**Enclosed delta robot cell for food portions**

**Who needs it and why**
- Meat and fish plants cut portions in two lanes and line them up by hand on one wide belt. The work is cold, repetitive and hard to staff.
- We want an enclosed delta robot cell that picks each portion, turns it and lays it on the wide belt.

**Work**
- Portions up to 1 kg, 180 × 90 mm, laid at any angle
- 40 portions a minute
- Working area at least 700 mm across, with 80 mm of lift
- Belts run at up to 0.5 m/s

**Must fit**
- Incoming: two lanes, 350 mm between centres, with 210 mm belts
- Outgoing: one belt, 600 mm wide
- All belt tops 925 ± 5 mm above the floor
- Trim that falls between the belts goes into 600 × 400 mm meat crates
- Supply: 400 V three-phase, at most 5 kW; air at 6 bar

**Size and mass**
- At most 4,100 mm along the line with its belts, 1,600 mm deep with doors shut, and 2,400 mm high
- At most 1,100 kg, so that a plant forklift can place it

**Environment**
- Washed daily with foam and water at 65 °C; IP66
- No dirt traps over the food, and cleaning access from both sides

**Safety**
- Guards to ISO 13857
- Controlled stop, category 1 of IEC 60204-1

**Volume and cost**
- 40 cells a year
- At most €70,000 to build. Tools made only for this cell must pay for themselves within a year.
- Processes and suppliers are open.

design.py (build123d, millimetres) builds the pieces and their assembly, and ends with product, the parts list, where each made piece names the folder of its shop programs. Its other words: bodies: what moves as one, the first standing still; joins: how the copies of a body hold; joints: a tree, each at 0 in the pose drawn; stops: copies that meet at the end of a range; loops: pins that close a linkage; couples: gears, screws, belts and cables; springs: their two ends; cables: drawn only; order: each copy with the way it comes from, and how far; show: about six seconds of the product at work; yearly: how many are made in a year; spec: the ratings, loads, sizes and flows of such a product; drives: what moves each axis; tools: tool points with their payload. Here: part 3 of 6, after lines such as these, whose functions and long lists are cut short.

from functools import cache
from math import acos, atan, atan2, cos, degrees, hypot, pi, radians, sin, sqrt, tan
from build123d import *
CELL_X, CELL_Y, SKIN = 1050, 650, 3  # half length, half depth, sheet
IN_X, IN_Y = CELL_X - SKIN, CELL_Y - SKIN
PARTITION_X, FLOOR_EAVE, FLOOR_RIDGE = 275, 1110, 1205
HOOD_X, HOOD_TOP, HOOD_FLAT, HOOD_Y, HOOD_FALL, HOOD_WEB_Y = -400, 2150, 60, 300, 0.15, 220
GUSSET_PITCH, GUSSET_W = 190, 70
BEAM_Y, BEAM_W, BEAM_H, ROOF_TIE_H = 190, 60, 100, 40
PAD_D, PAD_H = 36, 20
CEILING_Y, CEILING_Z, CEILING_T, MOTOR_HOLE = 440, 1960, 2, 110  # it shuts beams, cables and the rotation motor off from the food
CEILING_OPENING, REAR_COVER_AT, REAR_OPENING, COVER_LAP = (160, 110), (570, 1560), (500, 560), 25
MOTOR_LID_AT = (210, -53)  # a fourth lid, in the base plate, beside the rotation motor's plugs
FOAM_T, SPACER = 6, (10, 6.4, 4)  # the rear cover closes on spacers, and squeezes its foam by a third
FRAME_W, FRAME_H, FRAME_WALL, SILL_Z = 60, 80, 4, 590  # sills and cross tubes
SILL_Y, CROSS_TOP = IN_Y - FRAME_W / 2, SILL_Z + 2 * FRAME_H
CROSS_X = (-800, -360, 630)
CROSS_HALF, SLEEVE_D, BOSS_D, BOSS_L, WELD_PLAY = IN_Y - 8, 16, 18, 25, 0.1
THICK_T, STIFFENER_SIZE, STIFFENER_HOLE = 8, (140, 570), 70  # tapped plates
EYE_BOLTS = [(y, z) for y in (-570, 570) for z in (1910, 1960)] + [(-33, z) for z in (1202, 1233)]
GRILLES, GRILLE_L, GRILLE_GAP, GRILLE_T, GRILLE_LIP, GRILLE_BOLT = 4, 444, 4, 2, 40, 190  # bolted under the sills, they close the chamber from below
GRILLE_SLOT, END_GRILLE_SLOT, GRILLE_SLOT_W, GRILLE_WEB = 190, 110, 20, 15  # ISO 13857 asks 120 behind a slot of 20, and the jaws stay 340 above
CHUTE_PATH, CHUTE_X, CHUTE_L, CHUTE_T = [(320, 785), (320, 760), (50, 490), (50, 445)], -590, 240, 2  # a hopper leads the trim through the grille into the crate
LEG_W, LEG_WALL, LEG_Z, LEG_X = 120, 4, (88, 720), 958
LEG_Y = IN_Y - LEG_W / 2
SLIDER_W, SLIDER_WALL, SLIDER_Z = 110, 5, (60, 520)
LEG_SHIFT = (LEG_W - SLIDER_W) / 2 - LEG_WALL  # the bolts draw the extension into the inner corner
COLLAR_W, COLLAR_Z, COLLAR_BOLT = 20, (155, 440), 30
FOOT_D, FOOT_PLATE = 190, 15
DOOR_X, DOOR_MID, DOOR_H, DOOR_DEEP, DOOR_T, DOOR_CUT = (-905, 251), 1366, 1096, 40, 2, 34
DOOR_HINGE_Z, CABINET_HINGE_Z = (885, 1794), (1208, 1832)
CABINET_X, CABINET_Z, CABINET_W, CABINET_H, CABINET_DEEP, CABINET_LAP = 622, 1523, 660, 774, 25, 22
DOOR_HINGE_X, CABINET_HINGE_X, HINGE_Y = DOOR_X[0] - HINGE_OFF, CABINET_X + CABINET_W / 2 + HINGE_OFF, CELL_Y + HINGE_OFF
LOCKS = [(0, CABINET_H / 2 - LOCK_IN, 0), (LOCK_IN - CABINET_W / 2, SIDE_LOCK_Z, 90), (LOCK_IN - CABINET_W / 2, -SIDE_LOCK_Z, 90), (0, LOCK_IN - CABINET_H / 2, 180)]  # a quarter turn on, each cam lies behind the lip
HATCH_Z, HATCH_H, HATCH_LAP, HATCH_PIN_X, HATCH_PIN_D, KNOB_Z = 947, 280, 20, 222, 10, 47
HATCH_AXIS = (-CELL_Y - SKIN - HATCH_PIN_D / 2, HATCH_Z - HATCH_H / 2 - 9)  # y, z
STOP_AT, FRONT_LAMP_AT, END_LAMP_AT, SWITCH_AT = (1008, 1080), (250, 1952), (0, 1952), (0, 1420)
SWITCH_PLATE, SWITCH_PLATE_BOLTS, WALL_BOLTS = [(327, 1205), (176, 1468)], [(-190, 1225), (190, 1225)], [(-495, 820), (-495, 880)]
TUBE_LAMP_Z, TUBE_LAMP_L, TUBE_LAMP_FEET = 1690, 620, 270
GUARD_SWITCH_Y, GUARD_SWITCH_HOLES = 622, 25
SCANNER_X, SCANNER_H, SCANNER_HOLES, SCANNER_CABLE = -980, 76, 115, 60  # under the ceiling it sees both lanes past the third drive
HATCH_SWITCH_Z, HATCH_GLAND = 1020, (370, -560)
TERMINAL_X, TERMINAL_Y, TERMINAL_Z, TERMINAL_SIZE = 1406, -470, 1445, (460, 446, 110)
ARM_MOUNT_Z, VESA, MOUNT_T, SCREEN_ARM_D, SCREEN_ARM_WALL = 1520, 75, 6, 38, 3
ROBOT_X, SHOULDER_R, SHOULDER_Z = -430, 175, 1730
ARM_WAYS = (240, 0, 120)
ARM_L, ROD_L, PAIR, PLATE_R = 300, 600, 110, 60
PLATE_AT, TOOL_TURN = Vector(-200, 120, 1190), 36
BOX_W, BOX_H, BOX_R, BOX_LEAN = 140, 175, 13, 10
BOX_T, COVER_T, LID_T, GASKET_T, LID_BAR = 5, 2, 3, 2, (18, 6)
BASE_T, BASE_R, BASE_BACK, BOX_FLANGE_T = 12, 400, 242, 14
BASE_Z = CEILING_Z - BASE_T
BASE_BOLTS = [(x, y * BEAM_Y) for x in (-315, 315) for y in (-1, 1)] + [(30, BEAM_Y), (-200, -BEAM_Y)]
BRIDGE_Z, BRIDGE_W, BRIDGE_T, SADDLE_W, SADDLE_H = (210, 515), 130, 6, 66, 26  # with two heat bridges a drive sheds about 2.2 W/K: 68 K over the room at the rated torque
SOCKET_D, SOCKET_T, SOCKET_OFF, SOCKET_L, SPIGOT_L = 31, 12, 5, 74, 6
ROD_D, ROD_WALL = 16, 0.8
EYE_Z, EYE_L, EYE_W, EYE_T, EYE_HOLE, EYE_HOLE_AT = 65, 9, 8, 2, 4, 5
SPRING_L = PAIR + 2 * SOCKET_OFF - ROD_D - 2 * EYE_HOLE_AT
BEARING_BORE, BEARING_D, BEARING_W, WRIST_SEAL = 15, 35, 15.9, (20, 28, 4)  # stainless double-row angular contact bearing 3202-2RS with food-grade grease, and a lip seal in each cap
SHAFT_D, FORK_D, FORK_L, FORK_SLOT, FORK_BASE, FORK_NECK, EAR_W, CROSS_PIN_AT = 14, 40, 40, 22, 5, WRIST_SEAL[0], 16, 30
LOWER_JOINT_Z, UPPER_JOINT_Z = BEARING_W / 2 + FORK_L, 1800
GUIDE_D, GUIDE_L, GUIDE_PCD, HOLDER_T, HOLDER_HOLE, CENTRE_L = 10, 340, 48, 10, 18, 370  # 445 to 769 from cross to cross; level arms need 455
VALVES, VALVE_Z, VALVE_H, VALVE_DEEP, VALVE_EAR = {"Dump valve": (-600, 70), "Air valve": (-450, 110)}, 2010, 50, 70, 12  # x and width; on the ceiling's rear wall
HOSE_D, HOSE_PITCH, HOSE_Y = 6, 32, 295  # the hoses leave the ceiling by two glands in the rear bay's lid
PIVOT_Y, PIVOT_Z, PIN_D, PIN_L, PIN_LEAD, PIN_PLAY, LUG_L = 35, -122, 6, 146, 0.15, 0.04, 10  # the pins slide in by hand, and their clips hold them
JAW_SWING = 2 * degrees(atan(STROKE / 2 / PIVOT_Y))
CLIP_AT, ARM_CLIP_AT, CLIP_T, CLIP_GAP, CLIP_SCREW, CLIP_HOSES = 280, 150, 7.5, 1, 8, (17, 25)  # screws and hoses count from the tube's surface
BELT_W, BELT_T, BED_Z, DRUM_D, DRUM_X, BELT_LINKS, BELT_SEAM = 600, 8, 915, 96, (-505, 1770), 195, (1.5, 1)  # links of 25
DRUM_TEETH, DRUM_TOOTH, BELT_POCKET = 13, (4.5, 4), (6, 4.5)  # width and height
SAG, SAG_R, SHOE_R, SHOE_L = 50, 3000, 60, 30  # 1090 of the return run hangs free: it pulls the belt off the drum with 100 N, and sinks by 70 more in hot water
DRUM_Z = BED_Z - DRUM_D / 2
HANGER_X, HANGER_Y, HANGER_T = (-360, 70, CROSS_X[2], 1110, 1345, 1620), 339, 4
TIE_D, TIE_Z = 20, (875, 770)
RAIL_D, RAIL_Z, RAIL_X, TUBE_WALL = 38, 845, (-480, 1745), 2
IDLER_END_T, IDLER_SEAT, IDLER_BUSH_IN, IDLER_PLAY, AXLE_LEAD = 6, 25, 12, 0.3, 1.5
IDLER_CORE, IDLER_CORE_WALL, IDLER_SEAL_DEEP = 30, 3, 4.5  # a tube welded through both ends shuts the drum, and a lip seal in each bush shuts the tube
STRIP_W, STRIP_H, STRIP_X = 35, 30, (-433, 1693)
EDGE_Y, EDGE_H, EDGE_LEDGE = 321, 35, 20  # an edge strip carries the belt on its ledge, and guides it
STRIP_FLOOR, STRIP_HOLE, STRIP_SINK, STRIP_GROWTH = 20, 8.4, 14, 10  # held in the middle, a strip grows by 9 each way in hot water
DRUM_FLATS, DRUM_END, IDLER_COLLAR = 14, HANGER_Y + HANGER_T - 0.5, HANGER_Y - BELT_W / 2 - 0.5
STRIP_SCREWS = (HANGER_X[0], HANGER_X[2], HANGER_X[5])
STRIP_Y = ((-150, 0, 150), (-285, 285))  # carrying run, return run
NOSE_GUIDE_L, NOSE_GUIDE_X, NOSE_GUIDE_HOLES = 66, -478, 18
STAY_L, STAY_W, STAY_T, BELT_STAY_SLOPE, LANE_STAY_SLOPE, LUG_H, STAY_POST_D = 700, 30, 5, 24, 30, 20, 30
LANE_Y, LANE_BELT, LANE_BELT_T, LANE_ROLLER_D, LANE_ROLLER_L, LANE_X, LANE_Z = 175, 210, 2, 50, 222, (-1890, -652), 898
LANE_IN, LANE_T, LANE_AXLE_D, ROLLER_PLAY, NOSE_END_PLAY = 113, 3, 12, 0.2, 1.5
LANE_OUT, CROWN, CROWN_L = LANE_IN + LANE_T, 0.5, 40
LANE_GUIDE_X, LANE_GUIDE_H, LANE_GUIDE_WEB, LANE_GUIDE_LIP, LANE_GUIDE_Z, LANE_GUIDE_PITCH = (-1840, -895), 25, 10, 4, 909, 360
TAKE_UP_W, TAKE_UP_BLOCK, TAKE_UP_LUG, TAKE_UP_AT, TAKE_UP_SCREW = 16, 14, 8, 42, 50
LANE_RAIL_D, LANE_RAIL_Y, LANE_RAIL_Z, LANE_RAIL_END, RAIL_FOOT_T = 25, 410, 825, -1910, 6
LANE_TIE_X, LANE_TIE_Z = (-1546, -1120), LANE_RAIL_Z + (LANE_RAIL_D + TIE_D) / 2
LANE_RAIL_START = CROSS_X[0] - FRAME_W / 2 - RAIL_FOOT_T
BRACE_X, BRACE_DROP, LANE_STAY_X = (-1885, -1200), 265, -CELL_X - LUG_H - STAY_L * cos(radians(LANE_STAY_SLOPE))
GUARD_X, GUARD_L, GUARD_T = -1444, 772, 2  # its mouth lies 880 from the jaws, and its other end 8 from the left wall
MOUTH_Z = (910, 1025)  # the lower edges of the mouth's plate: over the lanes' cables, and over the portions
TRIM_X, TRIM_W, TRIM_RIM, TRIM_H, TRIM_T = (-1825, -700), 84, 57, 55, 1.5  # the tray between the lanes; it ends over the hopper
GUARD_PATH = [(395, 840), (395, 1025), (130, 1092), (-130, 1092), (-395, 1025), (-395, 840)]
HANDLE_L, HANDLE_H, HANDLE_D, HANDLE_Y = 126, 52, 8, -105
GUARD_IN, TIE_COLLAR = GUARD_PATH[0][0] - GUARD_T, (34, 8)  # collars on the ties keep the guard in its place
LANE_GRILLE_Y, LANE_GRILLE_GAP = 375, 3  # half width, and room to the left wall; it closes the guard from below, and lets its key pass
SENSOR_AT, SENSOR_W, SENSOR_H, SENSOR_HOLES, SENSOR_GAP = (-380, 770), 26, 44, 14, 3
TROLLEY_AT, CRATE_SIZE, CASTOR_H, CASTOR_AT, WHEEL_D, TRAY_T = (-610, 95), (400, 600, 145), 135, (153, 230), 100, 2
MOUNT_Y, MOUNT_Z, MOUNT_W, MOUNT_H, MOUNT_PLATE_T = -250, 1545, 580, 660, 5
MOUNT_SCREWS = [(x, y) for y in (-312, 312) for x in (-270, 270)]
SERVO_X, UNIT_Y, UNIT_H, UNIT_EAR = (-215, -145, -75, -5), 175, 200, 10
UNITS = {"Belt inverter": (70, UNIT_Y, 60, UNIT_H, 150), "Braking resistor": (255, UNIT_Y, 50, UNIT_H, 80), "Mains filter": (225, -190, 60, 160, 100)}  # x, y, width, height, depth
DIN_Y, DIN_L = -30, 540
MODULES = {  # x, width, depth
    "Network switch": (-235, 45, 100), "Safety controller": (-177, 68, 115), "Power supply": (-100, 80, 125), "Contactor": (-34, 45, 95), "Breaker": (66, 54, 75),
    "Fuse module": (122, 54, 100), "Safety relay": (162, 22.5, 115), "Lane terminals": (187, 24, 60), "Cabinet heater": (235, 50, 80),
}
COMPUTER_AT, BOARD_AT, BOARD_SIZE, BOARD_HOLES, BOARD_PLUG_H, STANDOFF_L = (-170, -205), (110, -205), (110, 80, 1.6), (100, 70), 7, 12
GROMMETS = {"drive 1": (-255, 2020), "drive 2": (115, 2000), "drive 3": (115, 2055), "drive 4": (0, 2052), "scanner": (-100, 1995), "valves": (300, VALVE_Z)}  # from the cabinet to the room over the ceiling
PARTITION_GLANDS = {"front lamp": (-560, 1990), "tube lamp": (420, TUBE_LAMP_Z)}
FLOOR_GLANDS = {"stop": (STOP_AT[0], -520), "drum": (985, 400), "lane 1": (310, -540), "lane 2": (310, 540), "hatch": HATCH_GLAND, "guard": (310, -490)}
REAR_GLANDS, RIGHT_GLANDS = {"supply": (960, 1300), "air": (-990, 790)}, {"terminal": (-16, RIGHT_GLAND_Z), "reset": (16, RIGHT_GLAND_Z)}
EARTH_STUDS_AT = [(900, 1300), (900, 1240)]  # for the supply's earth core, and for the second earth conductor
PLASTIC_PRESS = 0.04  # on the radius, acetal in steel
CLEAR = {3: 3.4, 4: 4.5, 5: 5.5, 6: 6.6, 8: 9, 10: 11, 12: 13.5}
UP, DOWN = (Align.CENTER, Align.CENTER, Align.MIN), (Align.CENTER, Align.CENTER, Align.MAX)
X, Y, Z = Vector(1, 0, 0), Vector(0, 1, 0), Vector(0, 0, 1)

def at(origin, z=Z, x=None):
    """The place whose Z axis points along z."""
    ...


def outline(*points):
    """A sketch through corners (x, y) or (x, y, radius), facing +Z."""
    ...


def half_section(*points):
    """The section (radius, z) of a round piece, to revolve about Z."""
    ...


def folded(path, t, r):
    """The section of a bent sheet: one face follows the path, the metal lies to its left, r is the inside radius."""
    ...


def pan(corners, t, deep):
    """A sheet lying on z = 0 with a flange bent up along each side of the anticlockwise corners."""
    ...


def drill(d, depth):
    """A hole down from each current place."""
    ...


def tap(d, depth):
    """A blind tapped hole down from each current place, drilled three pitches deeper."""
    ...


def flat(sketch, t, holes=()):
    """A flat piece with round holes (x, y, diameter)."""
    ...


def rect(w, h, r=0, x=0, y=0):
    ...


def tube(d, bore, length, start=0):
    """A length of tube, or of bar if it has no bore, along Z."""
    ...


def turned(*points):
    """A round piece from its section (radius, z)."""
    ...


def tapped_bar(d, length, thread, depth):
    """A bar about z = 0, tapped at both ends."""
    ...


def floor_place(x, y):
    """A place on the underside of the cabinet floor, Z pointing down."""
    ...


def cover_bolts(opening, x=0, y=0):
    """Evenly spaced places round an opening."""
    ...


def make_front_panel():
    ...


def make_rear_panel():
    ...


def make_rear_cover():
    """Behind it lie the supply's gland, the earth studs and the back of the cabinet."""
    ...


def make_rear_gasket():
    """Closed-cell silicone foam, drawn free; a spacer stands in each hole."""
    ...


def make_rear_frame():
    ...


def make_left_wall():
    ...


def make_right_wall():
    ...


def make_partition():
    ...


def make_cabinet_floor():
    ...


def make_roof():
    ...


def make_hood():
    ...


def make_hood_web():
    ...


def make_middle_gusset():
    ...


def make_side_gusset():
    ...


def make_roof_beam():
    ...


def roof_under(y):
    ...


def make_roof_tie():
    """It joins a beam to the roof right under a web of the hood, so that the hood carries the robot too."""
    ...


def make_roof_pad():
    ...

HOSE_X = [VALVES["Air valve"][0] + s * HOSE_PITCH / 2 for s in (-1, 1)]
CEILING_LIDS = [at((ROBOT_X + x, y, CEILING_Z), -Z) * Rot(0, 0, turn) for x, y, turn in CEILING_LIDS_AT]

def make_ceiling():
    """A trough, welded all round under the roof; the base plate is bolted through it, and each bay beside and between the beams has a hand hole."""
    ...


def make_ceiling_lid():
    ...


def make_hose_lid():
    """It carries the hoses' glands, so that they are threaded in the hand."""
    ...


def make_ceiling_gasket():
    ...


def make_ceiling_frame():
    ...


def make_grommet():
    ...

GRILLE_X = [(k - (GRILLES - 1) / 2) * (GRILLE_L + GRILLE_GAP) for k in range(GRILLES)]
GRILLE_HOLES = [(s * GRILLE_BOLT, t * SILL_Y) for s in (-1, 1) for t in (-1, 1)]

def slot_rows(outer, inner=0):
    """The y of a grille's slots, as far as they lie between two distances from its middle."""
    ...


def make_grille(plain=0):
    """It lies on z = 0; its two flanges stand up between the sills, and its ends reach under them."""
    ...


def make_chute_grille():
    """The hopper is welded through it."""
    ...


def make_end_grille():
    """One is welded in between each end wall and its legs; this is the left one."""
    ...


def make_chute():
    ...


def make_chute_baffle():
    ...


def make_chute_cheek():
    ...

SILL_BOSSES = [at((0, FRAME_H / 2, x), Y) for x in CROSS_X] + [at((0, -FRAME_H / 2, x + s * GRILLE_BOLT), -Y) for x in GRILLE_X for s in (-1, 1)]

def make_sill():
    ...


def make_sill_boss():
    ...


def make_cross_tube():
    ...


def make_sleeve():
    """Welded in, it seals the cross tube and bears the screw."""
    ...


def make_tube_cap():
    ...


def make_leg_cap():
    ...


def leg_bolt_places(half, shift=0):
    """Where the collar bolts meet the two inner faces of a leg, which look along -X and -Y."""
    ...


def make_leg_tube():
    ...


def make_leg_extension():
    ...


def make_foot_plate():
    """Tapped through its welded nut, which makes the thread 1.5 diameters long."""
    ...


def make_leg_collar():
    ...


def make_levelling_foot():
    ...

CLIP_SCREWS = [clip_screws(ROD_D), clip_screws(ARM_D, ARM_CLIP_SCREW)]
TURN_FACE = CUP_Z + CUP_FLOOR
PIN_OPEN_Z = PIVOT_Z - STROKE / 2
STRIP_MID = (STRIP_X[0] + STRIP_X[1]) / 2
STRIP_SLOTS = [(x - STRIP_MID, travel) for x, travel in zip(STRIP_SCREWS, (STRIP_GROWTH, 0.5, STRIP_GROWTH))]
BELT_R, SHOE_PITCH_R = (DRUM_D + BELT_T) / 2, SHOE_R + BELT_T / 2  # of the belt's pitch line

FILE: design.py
SAG_ANGLES = [acos(1 - SAG / r) for r in (SAG_R - BELT_R, SAG_R + SHOE_PITCH_R)]  # how steeply the hanging span leaves the idler and the shoes
SHOE_X = DRUM_X[0] + (SAG_R - BELT_R) * sin(SAG_ANGLES[0]) + (SAG_R + SHOE_PITCH_R) * sin(SAG_ANGLES[1])
RETURN_X, RETURN_SCREWS = (round(SHOE_X) - SHOE_L, STRIP_X[1]), STRIP_SCREWS[1:]
RETURN_MID = (RETURN_X[0] + RETURN_X[1]) / 2
RETURN_SLOTS = [(x - RETURN_MID, travel) for x, travel in zip(RETURN_SCREWS, (0.5, STRIP_GROWTH))]


def wear_strip(section, ends=STRIP_X, slots=STRIP_SLOTS):
    """Along X, lying on z = 0, with its screws on y = 0."""
    with BuildPart() as piece:
        extrude(Plane.YZ * section, (ends[1] - ends[0]) / 2, both=True)
        for floor, width in ((0, STRIP_HOLE), (STRIP_FLOOR, STRIP_SINK)):
            with BuildSketch(Plane.XY.offset(floor)):
                for x, travel in slots:
                    with Locations((x, 0)):
                        SlotCenterToCenter(2 * travel, width)
            extrude(amount=EDGE_H, mode=Mode.SUBTRACT)
    return piece.part


def make_strip():
    return wear_strip(rect(STRIP_W, STRIP_H, 0, 0, STRIP_H / 2))


def make_return_strip():
    """Each end is rounded to a shoe, over which the belt runs on and off."""
    crown = (RETURN_X[1] - RETURN_X[0]) / 2 - SHOE_L
    with BuildPart() as piece:
        add(wear_strip(rect(STRIP_W, STRIP_H, 0, 0, STRIP_H / 2), RETURN_X, RETURN_SLOTS))
        with BuildSketch(Plane.XZ):
            with Locations((0, STRIP_H - SHOE_R)):
                SlotCenterToCenter(2 * crown, 2 * SHOE_R)
        extrude(amount=STRIP_W, both=True, mode=Mode.INTERSECT)
    return piece.part


def make_edge_strip():
    """Its ledge lies toward +Y."""
    w = STRIP_W / 2
    return wear_strip(outline((-w, 0), (w + EDGE_LEDGE, 0), (w + EDGE_LEDGE, STRIP_H), (w, STRIP_H), (w, EDGE_H), (-w, EDGE_H)))


def make_nose_guide():
    with BuildPart() as piece:
        Box(NOSE_GUIDE_L, STRIP_W, EDGE_H, align=UP)
        with Locations(*[at((s * NOSE_GUIDE_HOLES, -STRIP_W / 2, 8), -Y) for s in (-1, 1)]):
            tap(5, 16)
    return piece.part


def axle_plate(middle, length, width):
    """The roller's axle is the origin; it moves along a slot to tension the belt."""
    screws = [(NOSE_GUIDE_X - DRUM_X[0] + s * NOSE_GUIDE_HOLES, BED_Z - STRIP_H + 8 - DRUM_Z, CLEAR[5]) for s in (-1, 1)]
    with BuildPart() as piece:
        add(flat(outline((-120, -78, 28), (105, -78, 6), (105, 15, 6), (60, 15), (60, 36, 4), (-6, 36, 4), (-6, 16), (-40, 16, 8), (-40, -18, 6), (-120, -18, 28)), HANGER_T, screws))
        with BuildSketch():
            with Locations((middle, 0)):
                SlotCenterToCenter(length, width)
            with Locations((-50, -48)):
                SlotCenterToCenter(84, 26)
        extrude(amount=HANGER_T, mode=Mode.SUBTRACT)
    return piece.part


def make_end_plate():
    return axle_plate(-8, 30, CLEAR[8])


def make_drive_plate():
    """Its slot is open, and holds the drum motor by its flats."""
    return axle_plate(-22, 60, DRUM_FLATS + 0.4)


def make_idler_tube():
    return tube(DRUM_D, DRUM_D - 2 * TUBE_WALL, BELT_W - 2 * IDLER_END_T, IDLER_END_T - BELT_W / 2)


def make_idler_end():
    return tube(DRUM_D, IDLER_CORE + WELD_PLAY, IDLER_END_T)


def make_idler_core():
    with BuildPart() as piece:
        add(tube(IDLER_CORE, IDLER_CORE - 2 * IDLER_CORE_WALL, BELT_W, -BELT_W / 2))
        with Locations(Pos(0, 0, BELT_W / 2), at((0, 0, -BELT_W / 2), -Z)):
            drill(IDLER_SEAT, IDLER_BUSH_IN + 1)
            drill(IDLER_SEAT - 0.2, IDLER_BUSH_IN + 1.5)
    return piece.part


def make_idler_bush():
    """Its collar begins on z = 0, keeps the roller off the end plate, and holds the seal."""
    seat, bore, seal, floor = IDLER_SEAT / 2 + PLASTIC_PRESS, (TIE_D + IDLER_PLAY) / 2, WRIST_SEAL[1] / 2, IDLER_COLLAR - IDLER_SEAL_DEEP
    return turned((bore, -IDLER_BUSH_IN), (seat - 0.5, -IDLER_BUSH_IN), (seat, 1 - IDLER_BUSH_IN), (seat, 0), (17, 0), (17, IDLER_COLLAR),
                  (seal + 0.3, IDLER_COLLAR), (seal, IDLER_COLLAR - 0.3), (seal, floor), (bore, floor))


def make_drum_stator():
    with BuildPart() as piece:
        add(tapped_bar(TIE_D, 2 * DRUM_END, 8, 20))
        Cylinder(42, BELT_W - 40.2)
        with Locations(*[(0, t * (DRUM_FLATS + 4) / 2, s * (HANGER_Y + 2)) for s in (-1, 1) for t in (-1, 1)]):
            Box(TIE_D, 4, 4, mode=Mode.SUBTRACT)
    return piece.part


def make_drum_shell():
    """Its teeth run across the whole face, and drive the belt by its hinges."""
    half, (width, height) = BELT_W / 2, DRUM_TOOTH
    with BuildPart() as piece:
        revolve(half_section((10.05, -half), (DRUM_D / 2, -half), (DRUM_D / 2, half), (10.05, half), (10.05, half - 20), (45, half - 20), (45, 20 - half), (10.05, 20 - half)), Axis.Z)
        with PolarLocations((DRUM_D + height - 1) / 2, DRUM_TEETH):
            Box(height + 1, width, BELT_W)
    return piece.part


def belt_line(out=0):
    """The wide belt's pitch line, or one so far outside it: from the middle of the drum's wrap, over the top, and back through the hanging span."""
    half, r, (leave, land) = (DRUM_X[1] - DRUM_X[0]) / 2, BELT_R + out, map(degrees, SAG_ANGLES)
    with BuildLine():
        edges = [JernArc((half + r, 0), (0, 1), r, 90), Line((half, r), (-half, r))]
        for radius, turn in ((r, 180 - leave), (SAG_R + out, leave + land), (SHOE_PITCH_R - out, -land)):
            edges.append(JernArc(edges[-1] @ 1, edges[-1] % 1, radius, turn))
        edges += [Line(edges[-1] @ 1, (half, -r)), JernArc((half, -r), (1, 0), r, 90)]
    return Wire(edges)


def hinge_places():
    """Evenly spaced round the pitch line, with X outward."""
    line = belt_line()
    return [at(line @ (k / BELT_LINKS), Z, (line % (k / BELT_LINKS)).cross(Z)) for k in range(BELT_LINKS)]


def make_wide_belt():
    """Each hinge is a seam outside and a pocket for the drum's teeth inside."""
    outside, inside, hinges = Face(belt_line(BELT_T / 2)), Face(belt_line(-BELT_T / 2)), hinge_places()
    with BuildPart() as piece:
        with BuildSketch(Plane.XZ):
            add(outside)
            add(inside, mode=Mode.SUBTRACT)
            for side, (width, depth) in ((1, BELT_SEAM), (-1, BELT_POCKET)):
                with Locations(*[place * Pos(side * BELT_T / 2) for place in hinges]):
                    Rectangle(2 * depth, width, mode=Mode.SUBTRACT)
        extrude(amount=BELT_W / 2, both=True)
    return piece.part


def make_stay():
    return flat(rect(STAY_L + STAY_W, STAY_W, 14, STAY_L / 2), STAY_T, [(0, 0, CLEAR[8]), (STAY_L, 0, CLEAR[8])])


STAY_Y = HANGER_Y + HANGER_T
STAY_POST_L = LEG_Y - LEG_W / 2 - STAY_Y - STAY_T
STAY_FOOT = (HANGER_X[5] - STAY_L * cos(radians(BELT_STAY_SLOPE)), TIE_Z[1] - STAY_L * sin(radians(BELT_STAY_SLOPE)))


def make_stay_post():
    with BuildPart() as piece:
        Cylinder(STAY_POST_D / 2, STAY_POST_L, align=DOWN)
        tap(8, 20)
    return piece.part


def make_lug():
    return flat(outline((-28, 0), (28, 0), (16, LUG_H + 15, 10), (-16, LUG_H + 15, 10)), STAY_T, [(0, LUG_H, CLEAR[8])])


# Lanes and guard

LANE_GUIDE_MID, LANE_GUIDE_W = sum(LANE_GUIDE_X) / 2, LANE_GUIDE_WEB + LANE_OUT - LANE_BELT / 2 - 1
LANE_GUIDE_TOP = LANE_Z + LANE_ROLLER_D / 2 + LANE_GUIDE_LIP - LANE_GUIDE_Z
LANE_GUIDE_SLOTS = [(-LANE_GUIDE_PITCH, 4), (0, 0.5), (LANE_GUIDE_PITCH, 4)]

def make_lane_bed():
    """A channel under the belt; its flanges carry the rollers and stand on the two ties."""
    (tail, nose), top, out, gap = LANE_X, LANE_Z + LANE_ROLLER_D / 2, LANE_OUT, LANE_ROLLER_D / 2 + 8
    low, ear = LANE_Z - 16, LANE_Z + 14
    feet = [p for x in LANE_TIE_X for p in ((x - 45, low), (x - 22, LANE_TIE_Z), (x + 22, LANE_TIE_Z), (x + 45, low))]
    side = outline((tail - 22, low, 4), *feet, (nose + 14, low, 10), (nose + 14, ear, 10), (nose - gap, ear), (nose - gap, top + 1), (tail + gap, top + 1), (tail + gap, ear), (tail - 22, ear, 4))
    with BuildPart() as piece:
        extrude(Plane.YZ.offset(tail - 30) * folded([(out, LANE_TIE_Z), (out, top), (-out, top), (-out, LANE_TIE_Z)], LANE_T, 4), nose - tail + 60)
        extrude(Plane.XZ * side, 2 * out, both=True, mode=Mode.INTERSECT)
        with BuildSketch(Plane.XZ):
            with Locations(*[(x, LANE_TIE_Z) for x in LANE_TIE_X]):
                Circle(TIE_D / 2 + 0.1)
            with Locations((tail - 12, LANE_Z)):
                SlotCenterToCenter(36, LANE_AXLE_D + 0.4)
            with Locations((nose - 1, LANE_Z)):
                SlotCenterToCenter(14, CLEAR[6])
            with Locations(*[(LANE_GUIDE_MID + x, LANE_GUIDE_Z) for x, _ in LANE_GUIDE_SLOTS]):
                Circle(CLEAR[5] / 2)
        extrude(amount=2 * out, both=True, mode=Mode.SUBTRACT)
    return piece.part


def make_lane_roller():
    """Crowned, to keep the belt in the middle; it has room to grow between the flanges in hot water."""
    r, half, bore = LANE_ROLLER_D / 2, LANE_IN - NOSE_END_PLAY, (LANE_AXLE_D + ROLLER_PLAY) / 2
    return turned((bore, -half), (r - CROWN - 1, -half), (r - CROWN, 1 - half), (r, CROWN_L - half), (r, half - CROWN_L), (r - CROWN, half - 1), (r - CROWN - 1, half), (bore, half))


def make_lane_axle():
    return tapped_bar(LANE_AXLE_D, 2 * LANE_IN, 6, 15)


def make_roller_stator():
    end, half = LANE_OUT + 15, LANE_ROLLER_L / 2
    return turned((0, -end), (6, -end), (6, -LANE_IN), (10, -LANE_IN), (10, 10.1 - half), (21, 10.1 - half), (21, half - 10.1), (10, half - 10.1), (10, LANE_IN), (6, LANE_IN), (6, end), (0, end))


def make_roller_shell():
    r, half = LANE_ROLLER_D / 2, LANE_ROLLER_L / 2
    return turned((10.05, -half), (r, -half), (r, half), (10.05, half), (10.05, half - 10), (r - 2, half - 10), (r - 2, 10 - half), (10.05, 10 - half))


def make_lane_belt():
    span = LANE_X[1] - LANE_X[0]
    with BuildPart() as piece:
        with BuildSketch(Plane.XZ):
            SlotCenterToCenter(span, LANE_ROLLER_D + 2 * LANE_BELT_T)
            SlotCenterToCenter(span, LANE_ROLLER_D, mode=Mode.SUBTRACT)
        extrude(amount=LANE_BELT / 2, both=True)
    return piece.part


def make_lane_guide():
    """Along X, with its outside on z = 0 and its bolts on y = 0; its lip reaches over the bed to the belt's edge."""
    low, top, lip = LANE_GUIDE_TOP - LANE_GUIDE_H, LANE_GUIDE_TOP, LANE_GUIDE_TOP - LANE_GUIDE_LIP
    with BuildPart() as piece:
        extrude(Plane.YZ * outline((low, 0), (top, 0), (top, LANE_GUIDE_W), (lip, LANE_GUIDE_W), (lip, LANE_GUIDE_WEB), (low, LANE_GUIDE_WEB)), (LANE_GUIDE_X[1] - LANE_GUIDE_X[0]) / 2, both=True)
        with BuildSketch():
            for x, travel in LANE_GUIDE_SLOTS:
                with Locations((x, 0)):
                    SlotCenterToCenter(2 * travel, CLEAR[5])
        extrude(amount=LANE_GUIDE_WEB, mode=Mode.SUBTRACT)
    return piece.part


def make_take_up_block():
    """It sits under the bolt of a nose axle, and a screw pushes it along the slot."""
    return flat(rect(TAKE_UP_W, TAKE_UP_W), TAKE_UP_BLOCK, [(0, 0, CLEAR[6])])


def make_take_up_lug():
    return flat(rect(TAKE_UP_W, TAKE_UP_W), TAKE_UP_LUG, [(0, 0, 6)])


def make_lane_rail():
    """Along Z, which is the cell's x; tapped at its inner end, and across for the brace and the stay."""
    with BuildPart() as piece:
        add(tube(LANE_RAIL_D, 0, LANE_RAIL_START - LANE_RAIL_END, LANE_RAIL_END))
        with Locations((0, 0, LANE_RAIL_START)):
            tap(8, 20)
        with Locations(*[at((LANE_RAIL_D / 2, 0, x), X) for x in (*BRACE_X, LANE_STAY_X)]):
            drill(8, LANE_RAIL_D)
    return piece.part


def make_lane_tie():
    return tube(TIE_D, 0, 2 * LANE_RAIL_Y + 20, -LANE_RAIL_Y - 10)


def make_lane_grille():
    """It is welded under both ties, and reaches from the guard's mouth to the left wall; x counts from the guard's middle."""
    mouth, wall, y = -GUARD_L / 2, -CELL_X - LANE_GRILLE_GAP - GUARD_X, LANE_GRILLE_Y
    with BuildPart() as piece:
        with BuildSketch():
            add(rect(wall - mouth, 2 * y, 8, (mouth + wall) / 2))
            with Locations(*[(k * (GRILLE_SLOT + GRILLE_WEB), row) for k in (-1, 0, 1) for row in slot_rows(y)]):
                SlotOverall(GRILLE_SLOT, GRILLE_SLOT_W, mode=Mode.SUBTRACT)
        extrude(amount=SKIN)
    return piece.part


def make_tie_collar():
    return tube(TIE_COLLAR[0], TIE_D + 2 * WELD_PLAY, TIE_COLLAR[1])


def make_rail_foot():
    low = CROSS_TOP - FRAME_H + 12
    return flat(outline((-35, low), (35, low), (20, LANE_RAIL_Z + 18, 12), (-20, LANE_RAIL_Z + 18, 12)), RAIL_FOOT_T, [(0, LANE_RAIL_Z, CLEAR[8])])


def make_lane_brace():
    """Post and diagonal in one; the hole at its foot takes the bolt of the cutter in front."""
    (post, head), z, w = BRACE_X, LANE_RAIL_Z, 14
    foot, run = z - BRACE_DROP, (head - post) / BRACE_DROP
    points = [(post - w, z + w, 8), (post - w, foot - 1.6 * w, 8), (head + w, z - w, 6), (head + w, z + w, 8), (head - w, z + w, 8), (head - 2 * w, z), (post + w, z - (head - 2 * w - post - w) / run, 6), (post + w, z + w, 8)]
    return flat(outline(*points), STAY_T, [(post, z, CLEAR[8]), (head, z, CLEAR[8]), (post, foot + 6, CLEAR[8])])


SLOT_COLUMNS, SLOT_PITCH, SLOT_L, SLOT_W = 6, 122, 100, 20  # ISO 13857: no hand passes a slot of 20


def make_guard():
    spots = [Vector(0, y, z) for y, z in GUARD_PATH]
    rows = [(52, 96, 140), (42, 106, 170, 234), (70, 130, 190), (39, 103, 167, 231), (45, 89, 133)]  # along each face
    with BuildPart() as piece:
        extrude(Plane.YZ * folded(GUARD_PATH, GUARD_T, 4), GUARD_L / 2, both=True)
        for a, b, places in zip(spots, spots[1:], rows):
            with BuildSketch(Plane(a, X, X.cross(b - a))):
                with Locations(*[(0, along) for along in places if abs((a + (b - a).normalized() * along).Y - HANDLE_Y) > 20]):
                    with GridLocations(SLOT_PITCH, 0, SLOT_COLUMNS, 1):
                        SlotOverall(SLOT_L, SLOT_W)
            extrude(amount=2 * GUARD_T, both=True, mode=Mode.SUBTRACT)
        with BuildSketch(Plane.XZ):
            with Locations(*[(x - GUARD_X, LANE_TIE_Z - 10) for x in LANE_TIE_X]):
                SlotCenterToCenter(20 - 0.4, TIE_D + 0.4, rotation=90)
        extrude(amount=LANE_RAIL_Y, both=True, mode=Mode.SUBTRACT)
    return piece.part


def make_guard_mouth():
    """Welded to the guard's outer end, it leaves a low way over each lane, and lifts off upward with the guard."""
    (y, hem), (low, high), reach = GUARD_PATH[0], MOUTH_Z, LANE_OUT + LANE_GUIDE_WEB + 3
    half = [(LANE_Y + reach, low), (LANE_Y + reach, high, 15), (LANE_Y - reach, high, 15), (LANE_Y - reach, hem)]
    return flat(outline((y, low), *[(a, b, 6) for a, b in GUARD_PATH[1:-1]], (-y, low), *[(-a, *rest) for a, *rest in half], *half[::-1]), GUARD_T)


def make_trim_tray():
    """It hangs by its rims on the guides between the lanes, and is lifted out to be emptied."""
    (start, end), top, w = TRIM_X, LANE_GUIDE_Z + LANE_GUIDE_TOP, TRIM_W / 2
    low = top - TRIM_H
    with BuildPart() as piece:
        extrude(Plane.YZ.offset(start) * folded([(-TRIM_RIM, top), (-w, top), (-w, low), (w, low), (w, top), (TRIM_RIM, top)], TRIM_T, TRIM_T), end - start)
        for x in (start, end - TRIM_T):
            extrude(Plane.YZ.offset(x) * outline((-w, low, 2 * TRIM_T), (w, low, 2 * TRIM_T), (w, top), (-w, top)), TRIM_T)
    return piece.part


KEY_X, KEY_Z = -CELL_X - 3 - SENSOR_W / 2, SENSOR_AT[1] + SENSOR_H / 2 + SENSOR_GAP + SENSOR_W / 2


def make_guard_finger():
    """It hangs from the guard's front wall, and holds the key over the switch."""
    w, root, hem = SENSOR_W / 2, -14, GUARD_PATH[0][1] - KEY_Z
    return flat(outline((root - 20, -w, 4), (w, -w, 4), (w, w, 4), (root, hem - 4), (root, hem + 26, 4), (root - 20, hem + 26, 4)), SKIN)


HANDLE_BEND = 12


def make_guard_handle():
    with BuildPart() as piece:
        with BuildLine() as path:
            FilletPolyline((-HANDLE_L / 2, 0), (-HANDLE_L / 2, HANDLE_H), (HANDLE_L / 2, HANDLE_H), (HANDLE_L / 2, 0), radius=HANDLE_BEND)
        with BuildSketch(Plane((-HANDLE_L / 2, 0, 0), X, Y)):
            Circle(HANDLE_D / 2)
        sweep(path=path.line)
    return piece.part


# Trolley

CASTOR_SPOTS = [(s * CASTOR_AT[0], t * CASTOR_AT[1]) for s in (-1, 1) for t in (-1, 1)]


def make_trolley_tray():
    w, h = CRATE_SIZE[0] / 2 + 5, CRATE_SIZE[1] / 2 + 5
    with BuildPart() as piece:
        add(pan([(-w, -h), (w, -h), (w, h), (-w, h)], TRAY_T, 24))
        extrude(rect(220, 380, 30), TRAY_T, mode=Mode.SUBTRACT)
        with Locations(*[(x, y, TRAY_T) for x, y in CASTOR_SPOTS]):
            drill(CLEAR[8], TRAY_T)
    return piece.part


CASTOR_TRAIL = 25


def make_castor():
    with BuildPart() as piece:
        with Locations((0, 0, CASTOR_H)):
            Cylinder(36, 26, align=DOWN)
        for x in (-21, 18):
            extrude(Plane.YZ.offset(x) * outline((-28, CASTOR_H - 20), (28, CASTOR_H - 20), (14 - CASTOR_TRAIL, WHEEL_D / 2 - 14, 10), (-14 - CASTOR_TRAIL, WHEEL_D / 2 - 14, 10)), 3)
        with Locations(at((0, -CASTOR_TRAIL, WHEEL_D / 2), X)):
            Cylinder(6, 48)
        with Locations((0, 0, CASTOR_H)):
            drill(8, 18)
    return piece.part


def make_castor_wheel():
    r = WHEEL_D / 2
    return turned((6.05, -17.8), (14, -17.8), (14, -8), (r - 14, -8), (r - 14, -15), (r, -15, 6), (r, 15, 6), (r - 14, 15), (r - 14, 8), (14, 8), (14, 17.8), (6.05, 17.8))


def make_crate():
    w, long, h = CRATE_SIZE
    with BuildPart() as piece:
        extrude(rect(w - 22, long - 22, 25), h)
        extrude(Plane.XY.offset(h) * rect(w, long, 30), -22)
        for s in (-1, 1):  # grips
            extrude(Plane.XZ.offset(s * (long / 2 - 14)) * outline((-110, h - 10), (-85, h - 44, 10), (85, h - 44, 10), (110, h - 10)), s * 14)
        extrude(Plane.XY.offset(10) * rect(w - 28, long - 28, 22), h, mode=Mode.SUBTRACT)
        extrude(rect(w - 40, long - 40, 18), 7, mode=Mode.SUBTRACT)
        extrude(Plane.XZ * outline((-95, h + 1), (-76, h - 22, 10), (76, h - 22, 10), (95, h + 1)), long, both=True, mode=Mode.SUBTRACT)
    return piece.part


# Cabinet

UNIT_SCREWS = [(x, y + s * (h / 2 + UNIT_EAR)) for x, y, h in [(x, UNIT_Y, UNIT_H) for x in SERVO_X] + [(x, y, h) for x, y, _, h, _ in UNITS.values()] for s in (-1, 1)]
COMPUTER_SIZE = (190, 130, 90)
COMPUTER_SCREWS = [(COMPUTER_AT[0], COMPUTER_AT[1] + s * (COMPUTER_SIZE[1] / 2 + UNIT_EAR)) for s in (-1, 1)]
DIN_SCREWS = [(s * (DIN_L / 2 - 10), DIN_Y) for s in (-1, 1)]
BOARD_SCREWS = [(s * BOARD_HOLES[0] / 2, t * BOARD_HOLES[1] / 2) for s in (-1, 1) for t in (-1, 1)]
EARTH_AT, LOCK_WASHER_T = [(-20, y) for y in (-140, -180, -220)], 0.7  # a screw for each conductor
ANGLE_W, ANGLE_T = 40, 6


def make_plate_rail():
    """Along Z, which is the cell's x."""
    start = PARTITION_X + SKIN
    with BuildPart() as piece:
        extrude(Plane.XY.offset(start) * outline((0, 0), (ANGLE_W, 0), (ANGLE_W, ANGLE_T), (ANGLE_T, ANGLE_T), (ANGLE_T, ANGLE_W), (0, ANGLE_W)), IN_X - start)
        with Locations(*[at((0, ANGLE_W / 2, CABINET_X + x), -X) for x, y in MOUNT_SCREWS if y > 0]):
            drill(6, ANGLE_T)
    return piece.part


def make_mounting_plate():
    holes = [(x, y, CLEAR[6]) for x, y in MOUNT_SCREWS] + [(x, y, 5) for x, y in (*UNIT_SCREWS, *COMPUTER_SCREWS, *DIN_SCREWS, *EARTH_AT)]
    return flat(rect(MOUNT_W, MOUNT_H, 5), MOUNT_PLATE_T, holes + [(BOARD_AT[0] + x, BOARD_AT[1] + y, 4.2) for x, y in BOARD_SCREWS])


def unit(w, h, deep):
    """A bought unit with a fixing ear above and below."""
    with BuildPart() as piece:
        add(flat(rect(w, h + 4 * UNIT_EAR), 2, [(0, s * (h / 2 + UNIT_EAR), CLEAR[5]) for s in (-1, 1)]))
        Box(w, h, deep, align=UP)
    return piece.part


SERVO_W, SERVO_DEEP = 60, 180


def make_servo_drive():
    return unit(SERVO_W, UNIT_H, SERVO_DEEP)


def make_unit(name):
    return unit(*UNITS[name][2:])


def make_computer():
    return unit(*COMPUTER_SIZE)


def make_din_rail():
    """EN 60715 top hat rail, 35 x 7.5."""
    with BuildPart() as piece:
        extrude(Plane.YZ * outline((-13.5, 0), (13.5, 0), (13.5, 6.5), (17.5, 6.5), (17.5, 7.5), (12.5, 7.5), (12.5, 1), (-12.5, 1), (-12.5, 7.5), (-17.5, 7.5), (-17.5, 6.5), (-13.5, 6.5)), DIN_L / 2, both=True)
        with Locations(*[(x, 0, 1) for x, _ in DIN_SCREWS]):
            drill(CLEAR[5], 1)
    return piece.part


MODULE_H = 100


def make_module(name):
    _, w, deep = MODULES[name]
    h = MODULE_H / 2
    with BuildPart() as piece:
        extrude(Plane.YZ * outline((-h, 3), (-15, 3), (-15, 6.5), (-17.5, 6.5), (-17.5, 7.5), (17.5, 7.5), (17.5, 6.5), (15, 6.5), (15, 3), (h, 3), (h, deep - 20), (h - 22, deep - 20), (h - 22, deep), (22 - h, deep), (22 - h, deep - 20), (-h, deep - 20)), w / 2, both=True)
    return piece.part


def make_output_board():
    w, h, t = BOARD_SIZE
    return flat(rect(w, h), t, [(x, y, 3.2) for x, y in BOARD_SCREWS])


# Standard parts

HEX = {4: (7, 2.8, 3.2), 5: (8, 3.5, 4.7), 6: (10, 4, 5.2), 8: (13, 5.3, 6.8), 10: (16, 6.4, 8.4), 12: (18, 7.5, 10.8), 16: (20, 0, 4), 22: (27, 0, 5), 24: (36, 15, 21.5)}  # across flats, head, nut
WASHER = {4: (9, 4.3, 0.8), 5: (10, 5.3, 1), 8: (24, 8.4, 2)}  # outside, bore, thickness
CAP = {3: 5.5, 4: 7, 5: 8.5, 6: 10, 8: 13}
LOCK_NUT_H = {4: 5, 5: 6.2}


@cache
def make_bolt(d, length):
    with BuildPart() as piece:
        with BuildSketch():
            RegularPolygon(HEX[d][0] / 2, 6, major_radius=False)
        extrude(amount=HEX[d][1])
        Cylinder(d / 2, length, align=DOWN)
    return piece.part


@cache
def make_screw(d, length):
    with BuildPart() as piece:
        Cylinder(CAP[d] / 2, d, align=UP)
        Cylinder(d / 2, length, align=DOWN)
        with BuildSketch(Plane.XY.offset(d)):
            RegularPolygon(0.4 * d, 6, major_radius=False)
        extrude(amount=-d / 2, mode=Mode.SUBTRACT)
    return piece.part


def make_shoulder_screw():
    with BuildPart() as piece:
        revolve(half_section((0, -STRIP_FLOOR - 11), (3, -STRIP_FLOOR - 11), (3, -STRIP_FLOOR), (4, -STRIP_FLOOR), (4, 0), (6.5, 0), (6.5, 5.5), (0, 5.5)), Axis.Z)
        with BuildSketch(Plane.XY.offset(5.5)):
            RegularPolygon(2, 6, major_radius=False)
        extrude(amount=-3, mode=Mode.SUBTRACT)
    return piece.part


@cache
def make_nut(d):
    with BuildPart() as piece:
        with BuildSketch():
            RegularPolygon(HEX[d][0] / 2, 6, major_radius=False)
            Circle(d / 2, mode=Mode.SUBTRACT)
        extrude(amount=HEX[d][2])
    return piece.part


@cache
def make_dowel(d, length):
    r, lead = d / 2, d / 10
    return turned((0, 0), (r - lead, 0), (r, lead), (r, length - lead), (r - lead, length), (0, length))


def make_lock_nut(d):
    with BuildPart() as piece:
        add(make_nut(d))
        add(tube(HEX[d][0] - 0.5, d, LOCK_NUT_H[d]))
    return piece.part


def make_washer(d):
    return tube(*WASHER[d])


def make_lock_washer(d):
    return tube(d + 5, d + 0.4, LOCK_WASHER_T)


def make_weld_stud():
    return turned((0, 0), (5.5, 0), (5.5, 1), (3, 1), (3, 12), (0, 12))


def make_gland():
    with BuildPart() as piece:
        with BuildSketch():
            RegularPolygon(9.5, 6, major_radius=False)
        extrude(amount=3.5)
        revolve(half_section((0, -8), (8, -8), (8, 0), (7.6, 0), (7.6, 5.5), (10.6, 5.5), (10.6, 20), (7.6, 25), (0, 25)), Axis.Z)
        with Locations((0, 0, 25)):
            drill(10.5, 33)
    return piece.part


# Places

SIDES = (-1, 1)
ROBOT = Pos(ROBOT_X, 0, 0)
BASE = Pos(ROBOT_X, 0, BASE_Z)
ARM_PLANES = [ROBOT * Rot(0, 0, way) for way in ARM_WAYS]


def spot(place, *p):
    return (place * Pos(*p)).position


def way_of(place, direction):
    return spot(place, *direction) - place.position


def shoulder_angle(plane, plate=PLATE_AT):
    """How far down an arm must point for its rods to reach the moving plate."""
    p = spot(plane.inverse(), *plate)
    out, down = p.X + PLATE_R - SHOULDER_R, SHOULDER_Z - p.Z
    return degrees(atan2(down, out) - acos((out**2 + down**2 + p.Y**2 + ARM_L**2 - ROD_L**2) / (2 * ARM_L * hypot(out, down))))


ARM_ANGLES = [shoulder_angle(plane) for plane in ARM_PLANES]
DRIVES = [plane * at((SHOULDER_R, 0, SHOULDER_Z), Y, (-cos(radians(BOX_LEAN)), 0, sin(radians(BOX_LEAN)))) for plane in ARM_PLANES]
BRIDGES = [drive * Pos(0, 0, BRIDGE_Z[0]) * Rot(0, 0, turn) for drive in DRIVES for turn in (0, 180)]
ARMS = [plane * at((SHOULDER_R, 0, SHOULDER_Z), Y, (cos(radians(a)), 0, -sin(radians(a)))) for plane, a in zip(ARM_PLANES, ARM_ANGLES)]
ARM_STUDS = [arm * at((ARM_L, 0, s * PAIR / 2), Z * s) for arm in ARMS for s in SIDES]
PLATE = Pos(PLATE_AT)
PLATE_STUDS = [PLATE * Rot(0, 0, way) * at((PLATE_R, s * PAIR / 2, 0), Y * s) for way in ARM_WAYS for s in SIDES]


def socket_place(stud, other):
    along, out = (other.position - stud.position).normalized(), way_of(stud, Z)
    out = (out - along * out.dot(along)).normalized()
    return at(stud.position + out * SOCKET_OFF, along, out)


SOCKETS = [socket_place(a, b) for a, b in zip(ARM_STUDS + PLATE_STUDS, PLATE_STUDS + ARM_STUDS)]
EYES = [socket * at((-ROD_D / 2, -EYE_T / 2, EYE_Z), Y, -X) for socket in SOCKETS]
HOOKS = [spot(eye, EYE_HOLE_AT, 0, EYE_T / 2) for eye in EYES]
SPRINGS = [at((a + b) / 2, b - a, way_of(eye, Z)) * Pos(0, 0, -SPRING_L / 2) for a, b, eye in zip(HOOKS[::2], HOOKS[1::2], EYES[::2])]
CLIPS = [SOCKETS[4] * Pos(0, 0, CLIP_AT), ARMS[2] * at((ARM_CLIP_AT, 0, 0), X, -Z)]
CLIP_SEATS = [clip * at((x, CLIP_T, 0), Y) for clip, screws in zip(CLIPS, CLIP_SCREWS) for x in screws]

TOOL = PLATE * Rot(0, 0, TOOL_TURN)
LOWER, UPPER = PLATE_AT + Z * LOWER_JOINT_Z, Vector(ROBOT_X, 0, UPPER_JOINT_Z)
SHAFT_WAY, SHAFT_L = (UPPER - LOWER).normalized(), (UPPER - LOWER).length
TOOL_WAY = way_of(TOOL, X)
CROSS_WAY = SHAFT_WAY.cross(TOOL_WAY).normalized()
SHAFT = at(LOWER, SHAFT_WAY, CROSS_WAY)
FORKS = [at(UPPER, -Z, TOOL_WAY), at(UPPER, SHAFT_WAY, CROSS_WAY), at(LOWER, -SHAFT_WAY, CROSS_WAY), at(LOWER, Z, TOOL_WAY)]
GUIDE_START, SLIDER_AT = FORK_L + HOLDER_T, SHAFT_L - FORK_SLOT - 1 - CENTRE_L
GUIDE_END = GUIDE_START + GUIDE_L
TURN = Pos(ROBOT_X, 0, TURN_FACE)
GRIP_SIDES = [TOOL * Rot(0, 0, turn) for turn in (0, 180)]
JAWS = [side * Pos(0, PIVOT_Y, PIVOT_Z) * Rot(JAW_SWING, 0, 0) for side in GRIP_SIDES]
GRIP_PINS = [TOOL * at((0, y, z), X) for y, z in ((PIVOT_Y, PIVOT_Z), (-PIVOT_Y, PIVOT_Z), (0, PIN_OPEN_Z))]

LEGS = [Pos(x * LEG_X, y * LEG_Y) * Rot(0, 0, 90 * k) for k, (x, y) in enumerate(((1, 1), (-1, 1), (-1, -1), (1, -1)))]
DOORS = [at((0, s * (CELL_Y + DOOR_DEEP), DOOR_MID), Y * -s) for s in SIDES]
HINGES = [(Pos(DOOR_HINGE_X, s * HINGE_Y, z), -90 * s, 0) for s in SIDES for z in DOOR_HINGE_Z] + [(Pos(CABINET_HINGE_X, -HINGE_Y, z), 90, 180) for z in CABINET_HINGE_Z]
CABINET = at((CABINET_X, -CELL_Y - CABINET_DEEP, CABINET_Z), -Y)
LOCK_PLACES = [CABINET * Pos(x, y) * Rot(0, 0, turn) for x, y, turn in LOCKS]
HATCH = at((CABINET_X, -CELL_Y, HATCH_Z), -Y)
HATCH_PINS = [at((CABINET_X + s * HATCH_PIN_X, *HATCH_AXIS), Y * s, X * -s) for s in SIDES]
FRONT, RIGHT = at((0, -CELL_Y, 0), -Y), at((CELL_X, 0, 0), X)
BUTTONS = [FRONT * Pos(*FRONT_LAMP_AT), RIGHT * Pos(*END_LAMP_AT), FRONT * Pos(*STOP_AT), RIGHT * Pos(*SWITCH_AT)]
TERMINAL = at((TERMINAL_X, TERMINAL_Y, TERMINAL_Z), -Y)
SCREEN_FLANGES = [RIGHT * Pos(0, ARM_MOUNT_Z), at((TERMINAL_X, TERMINAL_Y + TERMINAL_SIZE[2], ARM_MOUNT_Z), Y)]
WALL_GLANDS = {
    **{name: at((PARTITION_X, y, z), -X) for name, (y, z) in PARTITION_GLANDS.items()}, **{name: floor_place(x, y) for name, (x, y) in FLOOR_GLANDS.items()},
    **{name: at((x, CELL_Y, z), Y) for name, (x, z) in REAR_GLANDS.items()}, **{name: RIGHT * Pos(y, z) for name, (y, z) in RIGHT_GLANDS.items()},
}
GROMMET_PLACES = {name: at((PARTITION_X, y, z), X) for name, (y, z) in GROMMETS.items()}
REAR_COVER, LIDS = at((REAR_COVER_AT[0], CELL_Y, REAR_COVER_AT[1]), Y), CEILING_LIDS + [BASE * at(MOTOR_LID_AT, -Z)]
REAR_SPACERS = [REAR_COVER * Pos(x, y) for x, y in cover_bolts(REAR_OPENING)]
COVER_SEATS = [place * Pos(0, 0, SPACER[2] + SKIN) for place in REAR_SPACERS] + [lid * Pos(x, y, GASKET_T + SKIN) for lid in LIDS for x, y in cover_bolts(CEILING_OPENING)]
HOSE_GLANDS = [at((x, HOSE_Y, CEILING_Z - GASKET_T - SKIN), -Z) for x in HOSE_X]
SILLS = [at((0, s * SILL_Y, SILL_Z + FRAME_H / 2), X) for s in SIDES]
GRILLE_PLACES = [Pos(x, 0, SILL_Z - GRILLE_T) for x in GRILLE_X]
BLANKED = [at((-CELL_X, y, z), -X) for y, z in EYE_BOLTS] + [RIGHT * Pos(y, z) for y, z in WALL_BOLTS + SWITCH_PLATE_BOLTS]
VALVE_SEAT = at((0, CEILING_Y + THICK_T, VALVE_Z), Y)
EARTH_STUDS = [at((x, y, z), Y * s) for (x, z), y, s in zip(EARTH_STUDS_AT, (CELL_Y, IN_Y), (1, -1))]
DOOR_STUD = CABINET * at((CABINET_W / 2 - 80, 90 - CABINET_H / 2, -DOOR_T), -Z)
SCANNER = at((SCANNER_X, BEAM_Y, CEILING_Z - THICK_T), -Z, Y)
GUARD_SWITCH = at((-CELL_X, *SENSOR_AT), -X)
HATCH_SWITCH = at((CABINET_X - CABINET_W / 2 + HATCH_LAP, -GUARD_SWITCH_Y, HATCH_SWITCH_Z), X)
SENSOR_BOLTS = [at((PARTITION_X + SKIN, s * GUARD_SWITCH_Y, DOOR_MID + k * GUARD_SWITCH_HOLES), X) for s in SIDES for k in SIDES] + [at((PARTITION_X + SKIN, s * TUBE_LAMP_FEET, TUBE_LAMP_Z), X) for s in SIDES]
MOUNT = at((CABINET_X, MOUNT_Y, MOUNT_Z), -Y)
UNIT_FACE = MOUNT * Pos(0, 0, MOUNT_PLATE_T)
CONTACTOR_X = (MODULES["Contactor"][0], MODULES["Contactor"][0] + 48)
END_PLATES = [at((x, s * (HANGER_Y + HANGER_T / 2), DRUM_Z), Y * e, X * -e) * Pos(0, 0, -HANGER_T / 2) for x, e in zip(DRUM_X, SIDES) for s in SIDES]
NOSE_GUIDES = [Pos(x - e * (NOSE_GUIDE_X - DRUM_X[0]), s * (HANGER_Y - STRIP_W / 2), BED_Z - STRIP_H) * Rot(0, 0, 90 + 90 * s) for x, e in zip(DRUM_X, SIDES) for s in SIDES]
STRIPS, RETURN_STRIPS = ([Pos(x, y, z + TIE_D / 2) for y in ys] for x, ys, z in zip((STRIP_MID, RETURN_MID), STRIP_Y, TIE_Z))
EDGE_STRIPS = [Pos(STRIP_MID, s * EDGE_Y, TIE_Z[0] + TIE_D / 2) * Rot(0, 0, 90 + 90 * s) for s in SIDES]
LANE_SIDES = [(s * LANE_Y + t * LANE_OUT, t) for s in SIDES for t in SIDES]  # the outside of each flange, and the way it looks
LANE_GUIDES = [at((LANE_GUIDE_MID, y + t * LANE_GUIDE_WEB, LANE_GUIDE_Z), Y * -t, X * t) for y, t in LANE_SIDES]
LANE_GUIDE_SEATS = [guide * Pos(x, 0) for guide in LANE_GUIDES for x, _ in LANE_GUIDE_SLOTS]
NOSE_SEATS = [at((LANE_X[1], y, LANE_Z), Y * t) for y, t in LANE_SIDES]
TAKE_UPS = [at((LANE_X[1], y + t * TAKE_UP_W / 2, LANE_Z), -X, Z) for y, t in LANE_SIDES]
PLAIN_X = [x for x in HANGER_X if x not in STRIP_SCREWS]
LOW_TIE_X = [x for x in PLAIN_X if x > SHOE_X]  # none lies under the middle of the hanging span
TROLLEY = Pos(*TROLLEY_AT)


def upright(x, y, z, t):
    """A flat piece of thickness t that stands along the belts, outside y."""
    return at((x, y + t if y > 0 else y, z), -Y)


def outward(x, y, z):
    """A screw whose head looks to the front or the rear."""
    return at((x, y, z), Y if y > 0 else -Y)


def below(x, y, z):
    return at((x, y, z), -Z)


def flip(place, z):
    """A screw at the place and height z that points up."""
    return place * below(0, 0, z)


def each(piece, places):
    return [place * piece for place in places]


if __name__ == "__main__":
    assembly = Compound(children=[
        at((0, -IN_Y, 0), -Y) * make_front_panel(),  # Front panel-1
        at((0, CELL_Y, 0), -Y) * make_rear_panel(),  # Rear panel-1
        at((-CELL_X, 0, 0), X) * make_left_wall(),  # Left wall-1
        at((IN_X, 0, 0), X) * make_right_wall(),  # Right wall-1
        at((PARTITION_X, 0, 0), X) * make_partition(),  # Partition-1
        Location() * make_cabinet_floor(),  # Cabinet floor-1
        Location() * make_roof(),  # Roof-1
        Pos(HOOD_X) * make_hood(),  # Hood-1
        *each(make_hood_web(), [upright(HOOD_X, s * HOOD_WEB_Y, 0, SKIN) for s in SIDES]),  # Hood web
        *each(make_middle_gusset(), [Pos(HOOD_X) * Rot(0, 0, turn) * at((-SKIN / 2, 0, 0), X) for turn in (180, 0)]),  # Middle gusset
        *each(make_side_gusset(), [Pos(HOOD_X) * Rot(0, 0, turn) * at((s * GUSSET_PITCH - SKIN / 2, 0, 0), X) for turn in (180, 0) for s in SIDES]),  # Side gusset

        *each(make_roof_beam(), [at((-IN_X, s * BEAM_Y, CEILING_Z + CEILING_T + PAD_H + BEAM_H / 2), X) for s in SIDES]),  # Roof beam
        *each(make_roof_tie(), [upright((PARTITION_X - IN_X) / 2, s * HOOD_WEB_Y, roof_under(HOOD_WEB_Y + SKIN) - ROOF_TIE_H / 2, SKIN) for s in SIDES]),  # Roof tie
        *each(make_roof_pad(), [BASE * Pos(x, y, BASE_T + CEILING_T) for x, y in BASE_BOLTS]),  # Roof pad
        Location() * make_ceiling(),  # Ceiling-1
        *each(make_ceiling_gasket(), LIDS),  # Ceiling gasket
        *each(make_ceiling_frame(), [lid * Pos(0, 0, -CEILING_T - THICK_T) for lid in CEILING_LIDS]),  # Ceiling frame
        LIDS[0] * Pos(0, 0, GASKET_T) * make_hose_lid(),  # Hose lid-1
        *each(make_ceiling_lid(), [lid * Pos(0, 0, GASKET_T) for lid in LIDS[1:]]),  # Ceiling lid
        REAR_COVER * make_rear_gasket(),  # Rear gasket-1
        REAR_COVER * Pos(0, 0, -SKIN - THICK_T) * make_rear_frame(),  # Rear frame-1
        *each(tube(*SPACER), REAR_SPACERS),  # Cover spacer
        REAR_COVER * Pos(0, 0, SPACER[2]) * make_rear_cover(),  # Rear cover-1
        *each(make_bolt(6, 16), COVER_SEATS),  # Cover bolt
        *each(make_grommet(), GROMMET_PLACES.values()),  # Grommet
        *each(make_sill(), SILLS),  # Sill
        *each(make_cross_tube(), [at((x, 0, CROSS_TOP - FRAME_H / 2), -Y) for x in CROSS_X]),  # Cross tube
        *each(make_sill_boss(), [sill * place for sill in SILLS for place in SILL_BOSSES]),  # Sill boss
        *each(make_sleeve(), [Pos(x, s * SILL_Y, SILL_Z + FRAME_H) for x in CROSS_X for s in SIDES]),  # Sleeve
        *each(make_tube_cap(), [outward(x, s * CROSS_HALF, CROSS_TOP - FRAME_H / 2) for x in CROSS_X for s in SIDES]),  # Tube cap
        *each(make_screw(8, 90), [Pos(x, s * SILL_Y, CROSS_TOP) for x in CROSS_X for s in SIDES]),  # Cross tube screw
        *each(make_end_grille(), [Pos(0, 0, SILL_Z) * Rot(0, 0, turn) for turn in (0, 180)]),  # End grille
        GRILLE_PLACES[0] * make_chute_grille(),  # Chute grille-1
        *each(make_grille(), GRILLE_PLACES[1:]),  # Grille
        *each(make_bolt(8, 12), [place * below(x, y, 0) for place in GRILLE_PLACES for x, y in GRILLE_HOLES]),  # Grille bolt
        *each(make_chute(), [Pos(CHUTE_X) * Rot(0, 0, turn) for turn in (180, 0)]),  # Chute
        *each(make_chute_cheek(), [at((x, 0, 0), X) for x in (CHUTE_X - CHUTE_L / 2 - CHUTE_T, CHUTE_X + CHUTE_L / 2)]),  # Chute cheek
        Pos(CHUTE_X) * make_chute_baffle(),  # Chute baffle-1
        *each(make_bolt(8, 16), BLANKED[:-len(SWITCH_PLATE_BOLTS)] + [RIGHT * Pos(y, z, SKIN) for y, z in SWITCH_PLATE_BOLTS]),  # Blanking bolt
        *each(make_nut(8), [flip(place, -SKIN) for place in BLANKED]),  # Nut M8
        *each(make_leg_tube(), LEGS),  # Leg tube
        *each(make_leg_cap(), [leg * Pos(0, 0, LEG_Z[1]) for leg in LEGS]),  # Leg cap
        *each(make_leg_extension(), [leg * Pos(-LEG_SHIFT, -LEG_SHIFT) for leg in LEGS]),  # Leg extension
        *each(make_foot_plate(), [leg * Pos(-LEG_SHIFT, -LEG_SHIFT, SLIDER_Z[0] - FOOT_PLATE) for leg in LEGS]),  # Foot plate
        *each(make_nut(24), [leg * Pos(-LEG_SHIFT, -LEG_SHIFT, SLIDER_Z[0]) for leg in LEGS]),  # Foot nut
        *each(make_levelling_foot(), [leg * Pos(-LEG_SHIFT, -LEG_SHIFT) for leg in LEGS]),  # Levelling foot
        *each(make_leg_collar(), [leg * Pos(0, 0, z - COLLAR_W / 2) for leg in LEGS for z in COLLAR_Z]),  # Leg collar
        *each(make_nut(10), [flip(leg * place, 0) for leg in LEGS for place in leg_bolt_places(LEG_W / 2 - LEG_WALL - SLIDER_WALL)]),  # Leg nut
        *each(make_bolt(10, 40), [leg * place for leg in LEGS for place in leg_bolt_places(LEG_W / 2 + COLLAR_W)]),  # Leg bolt
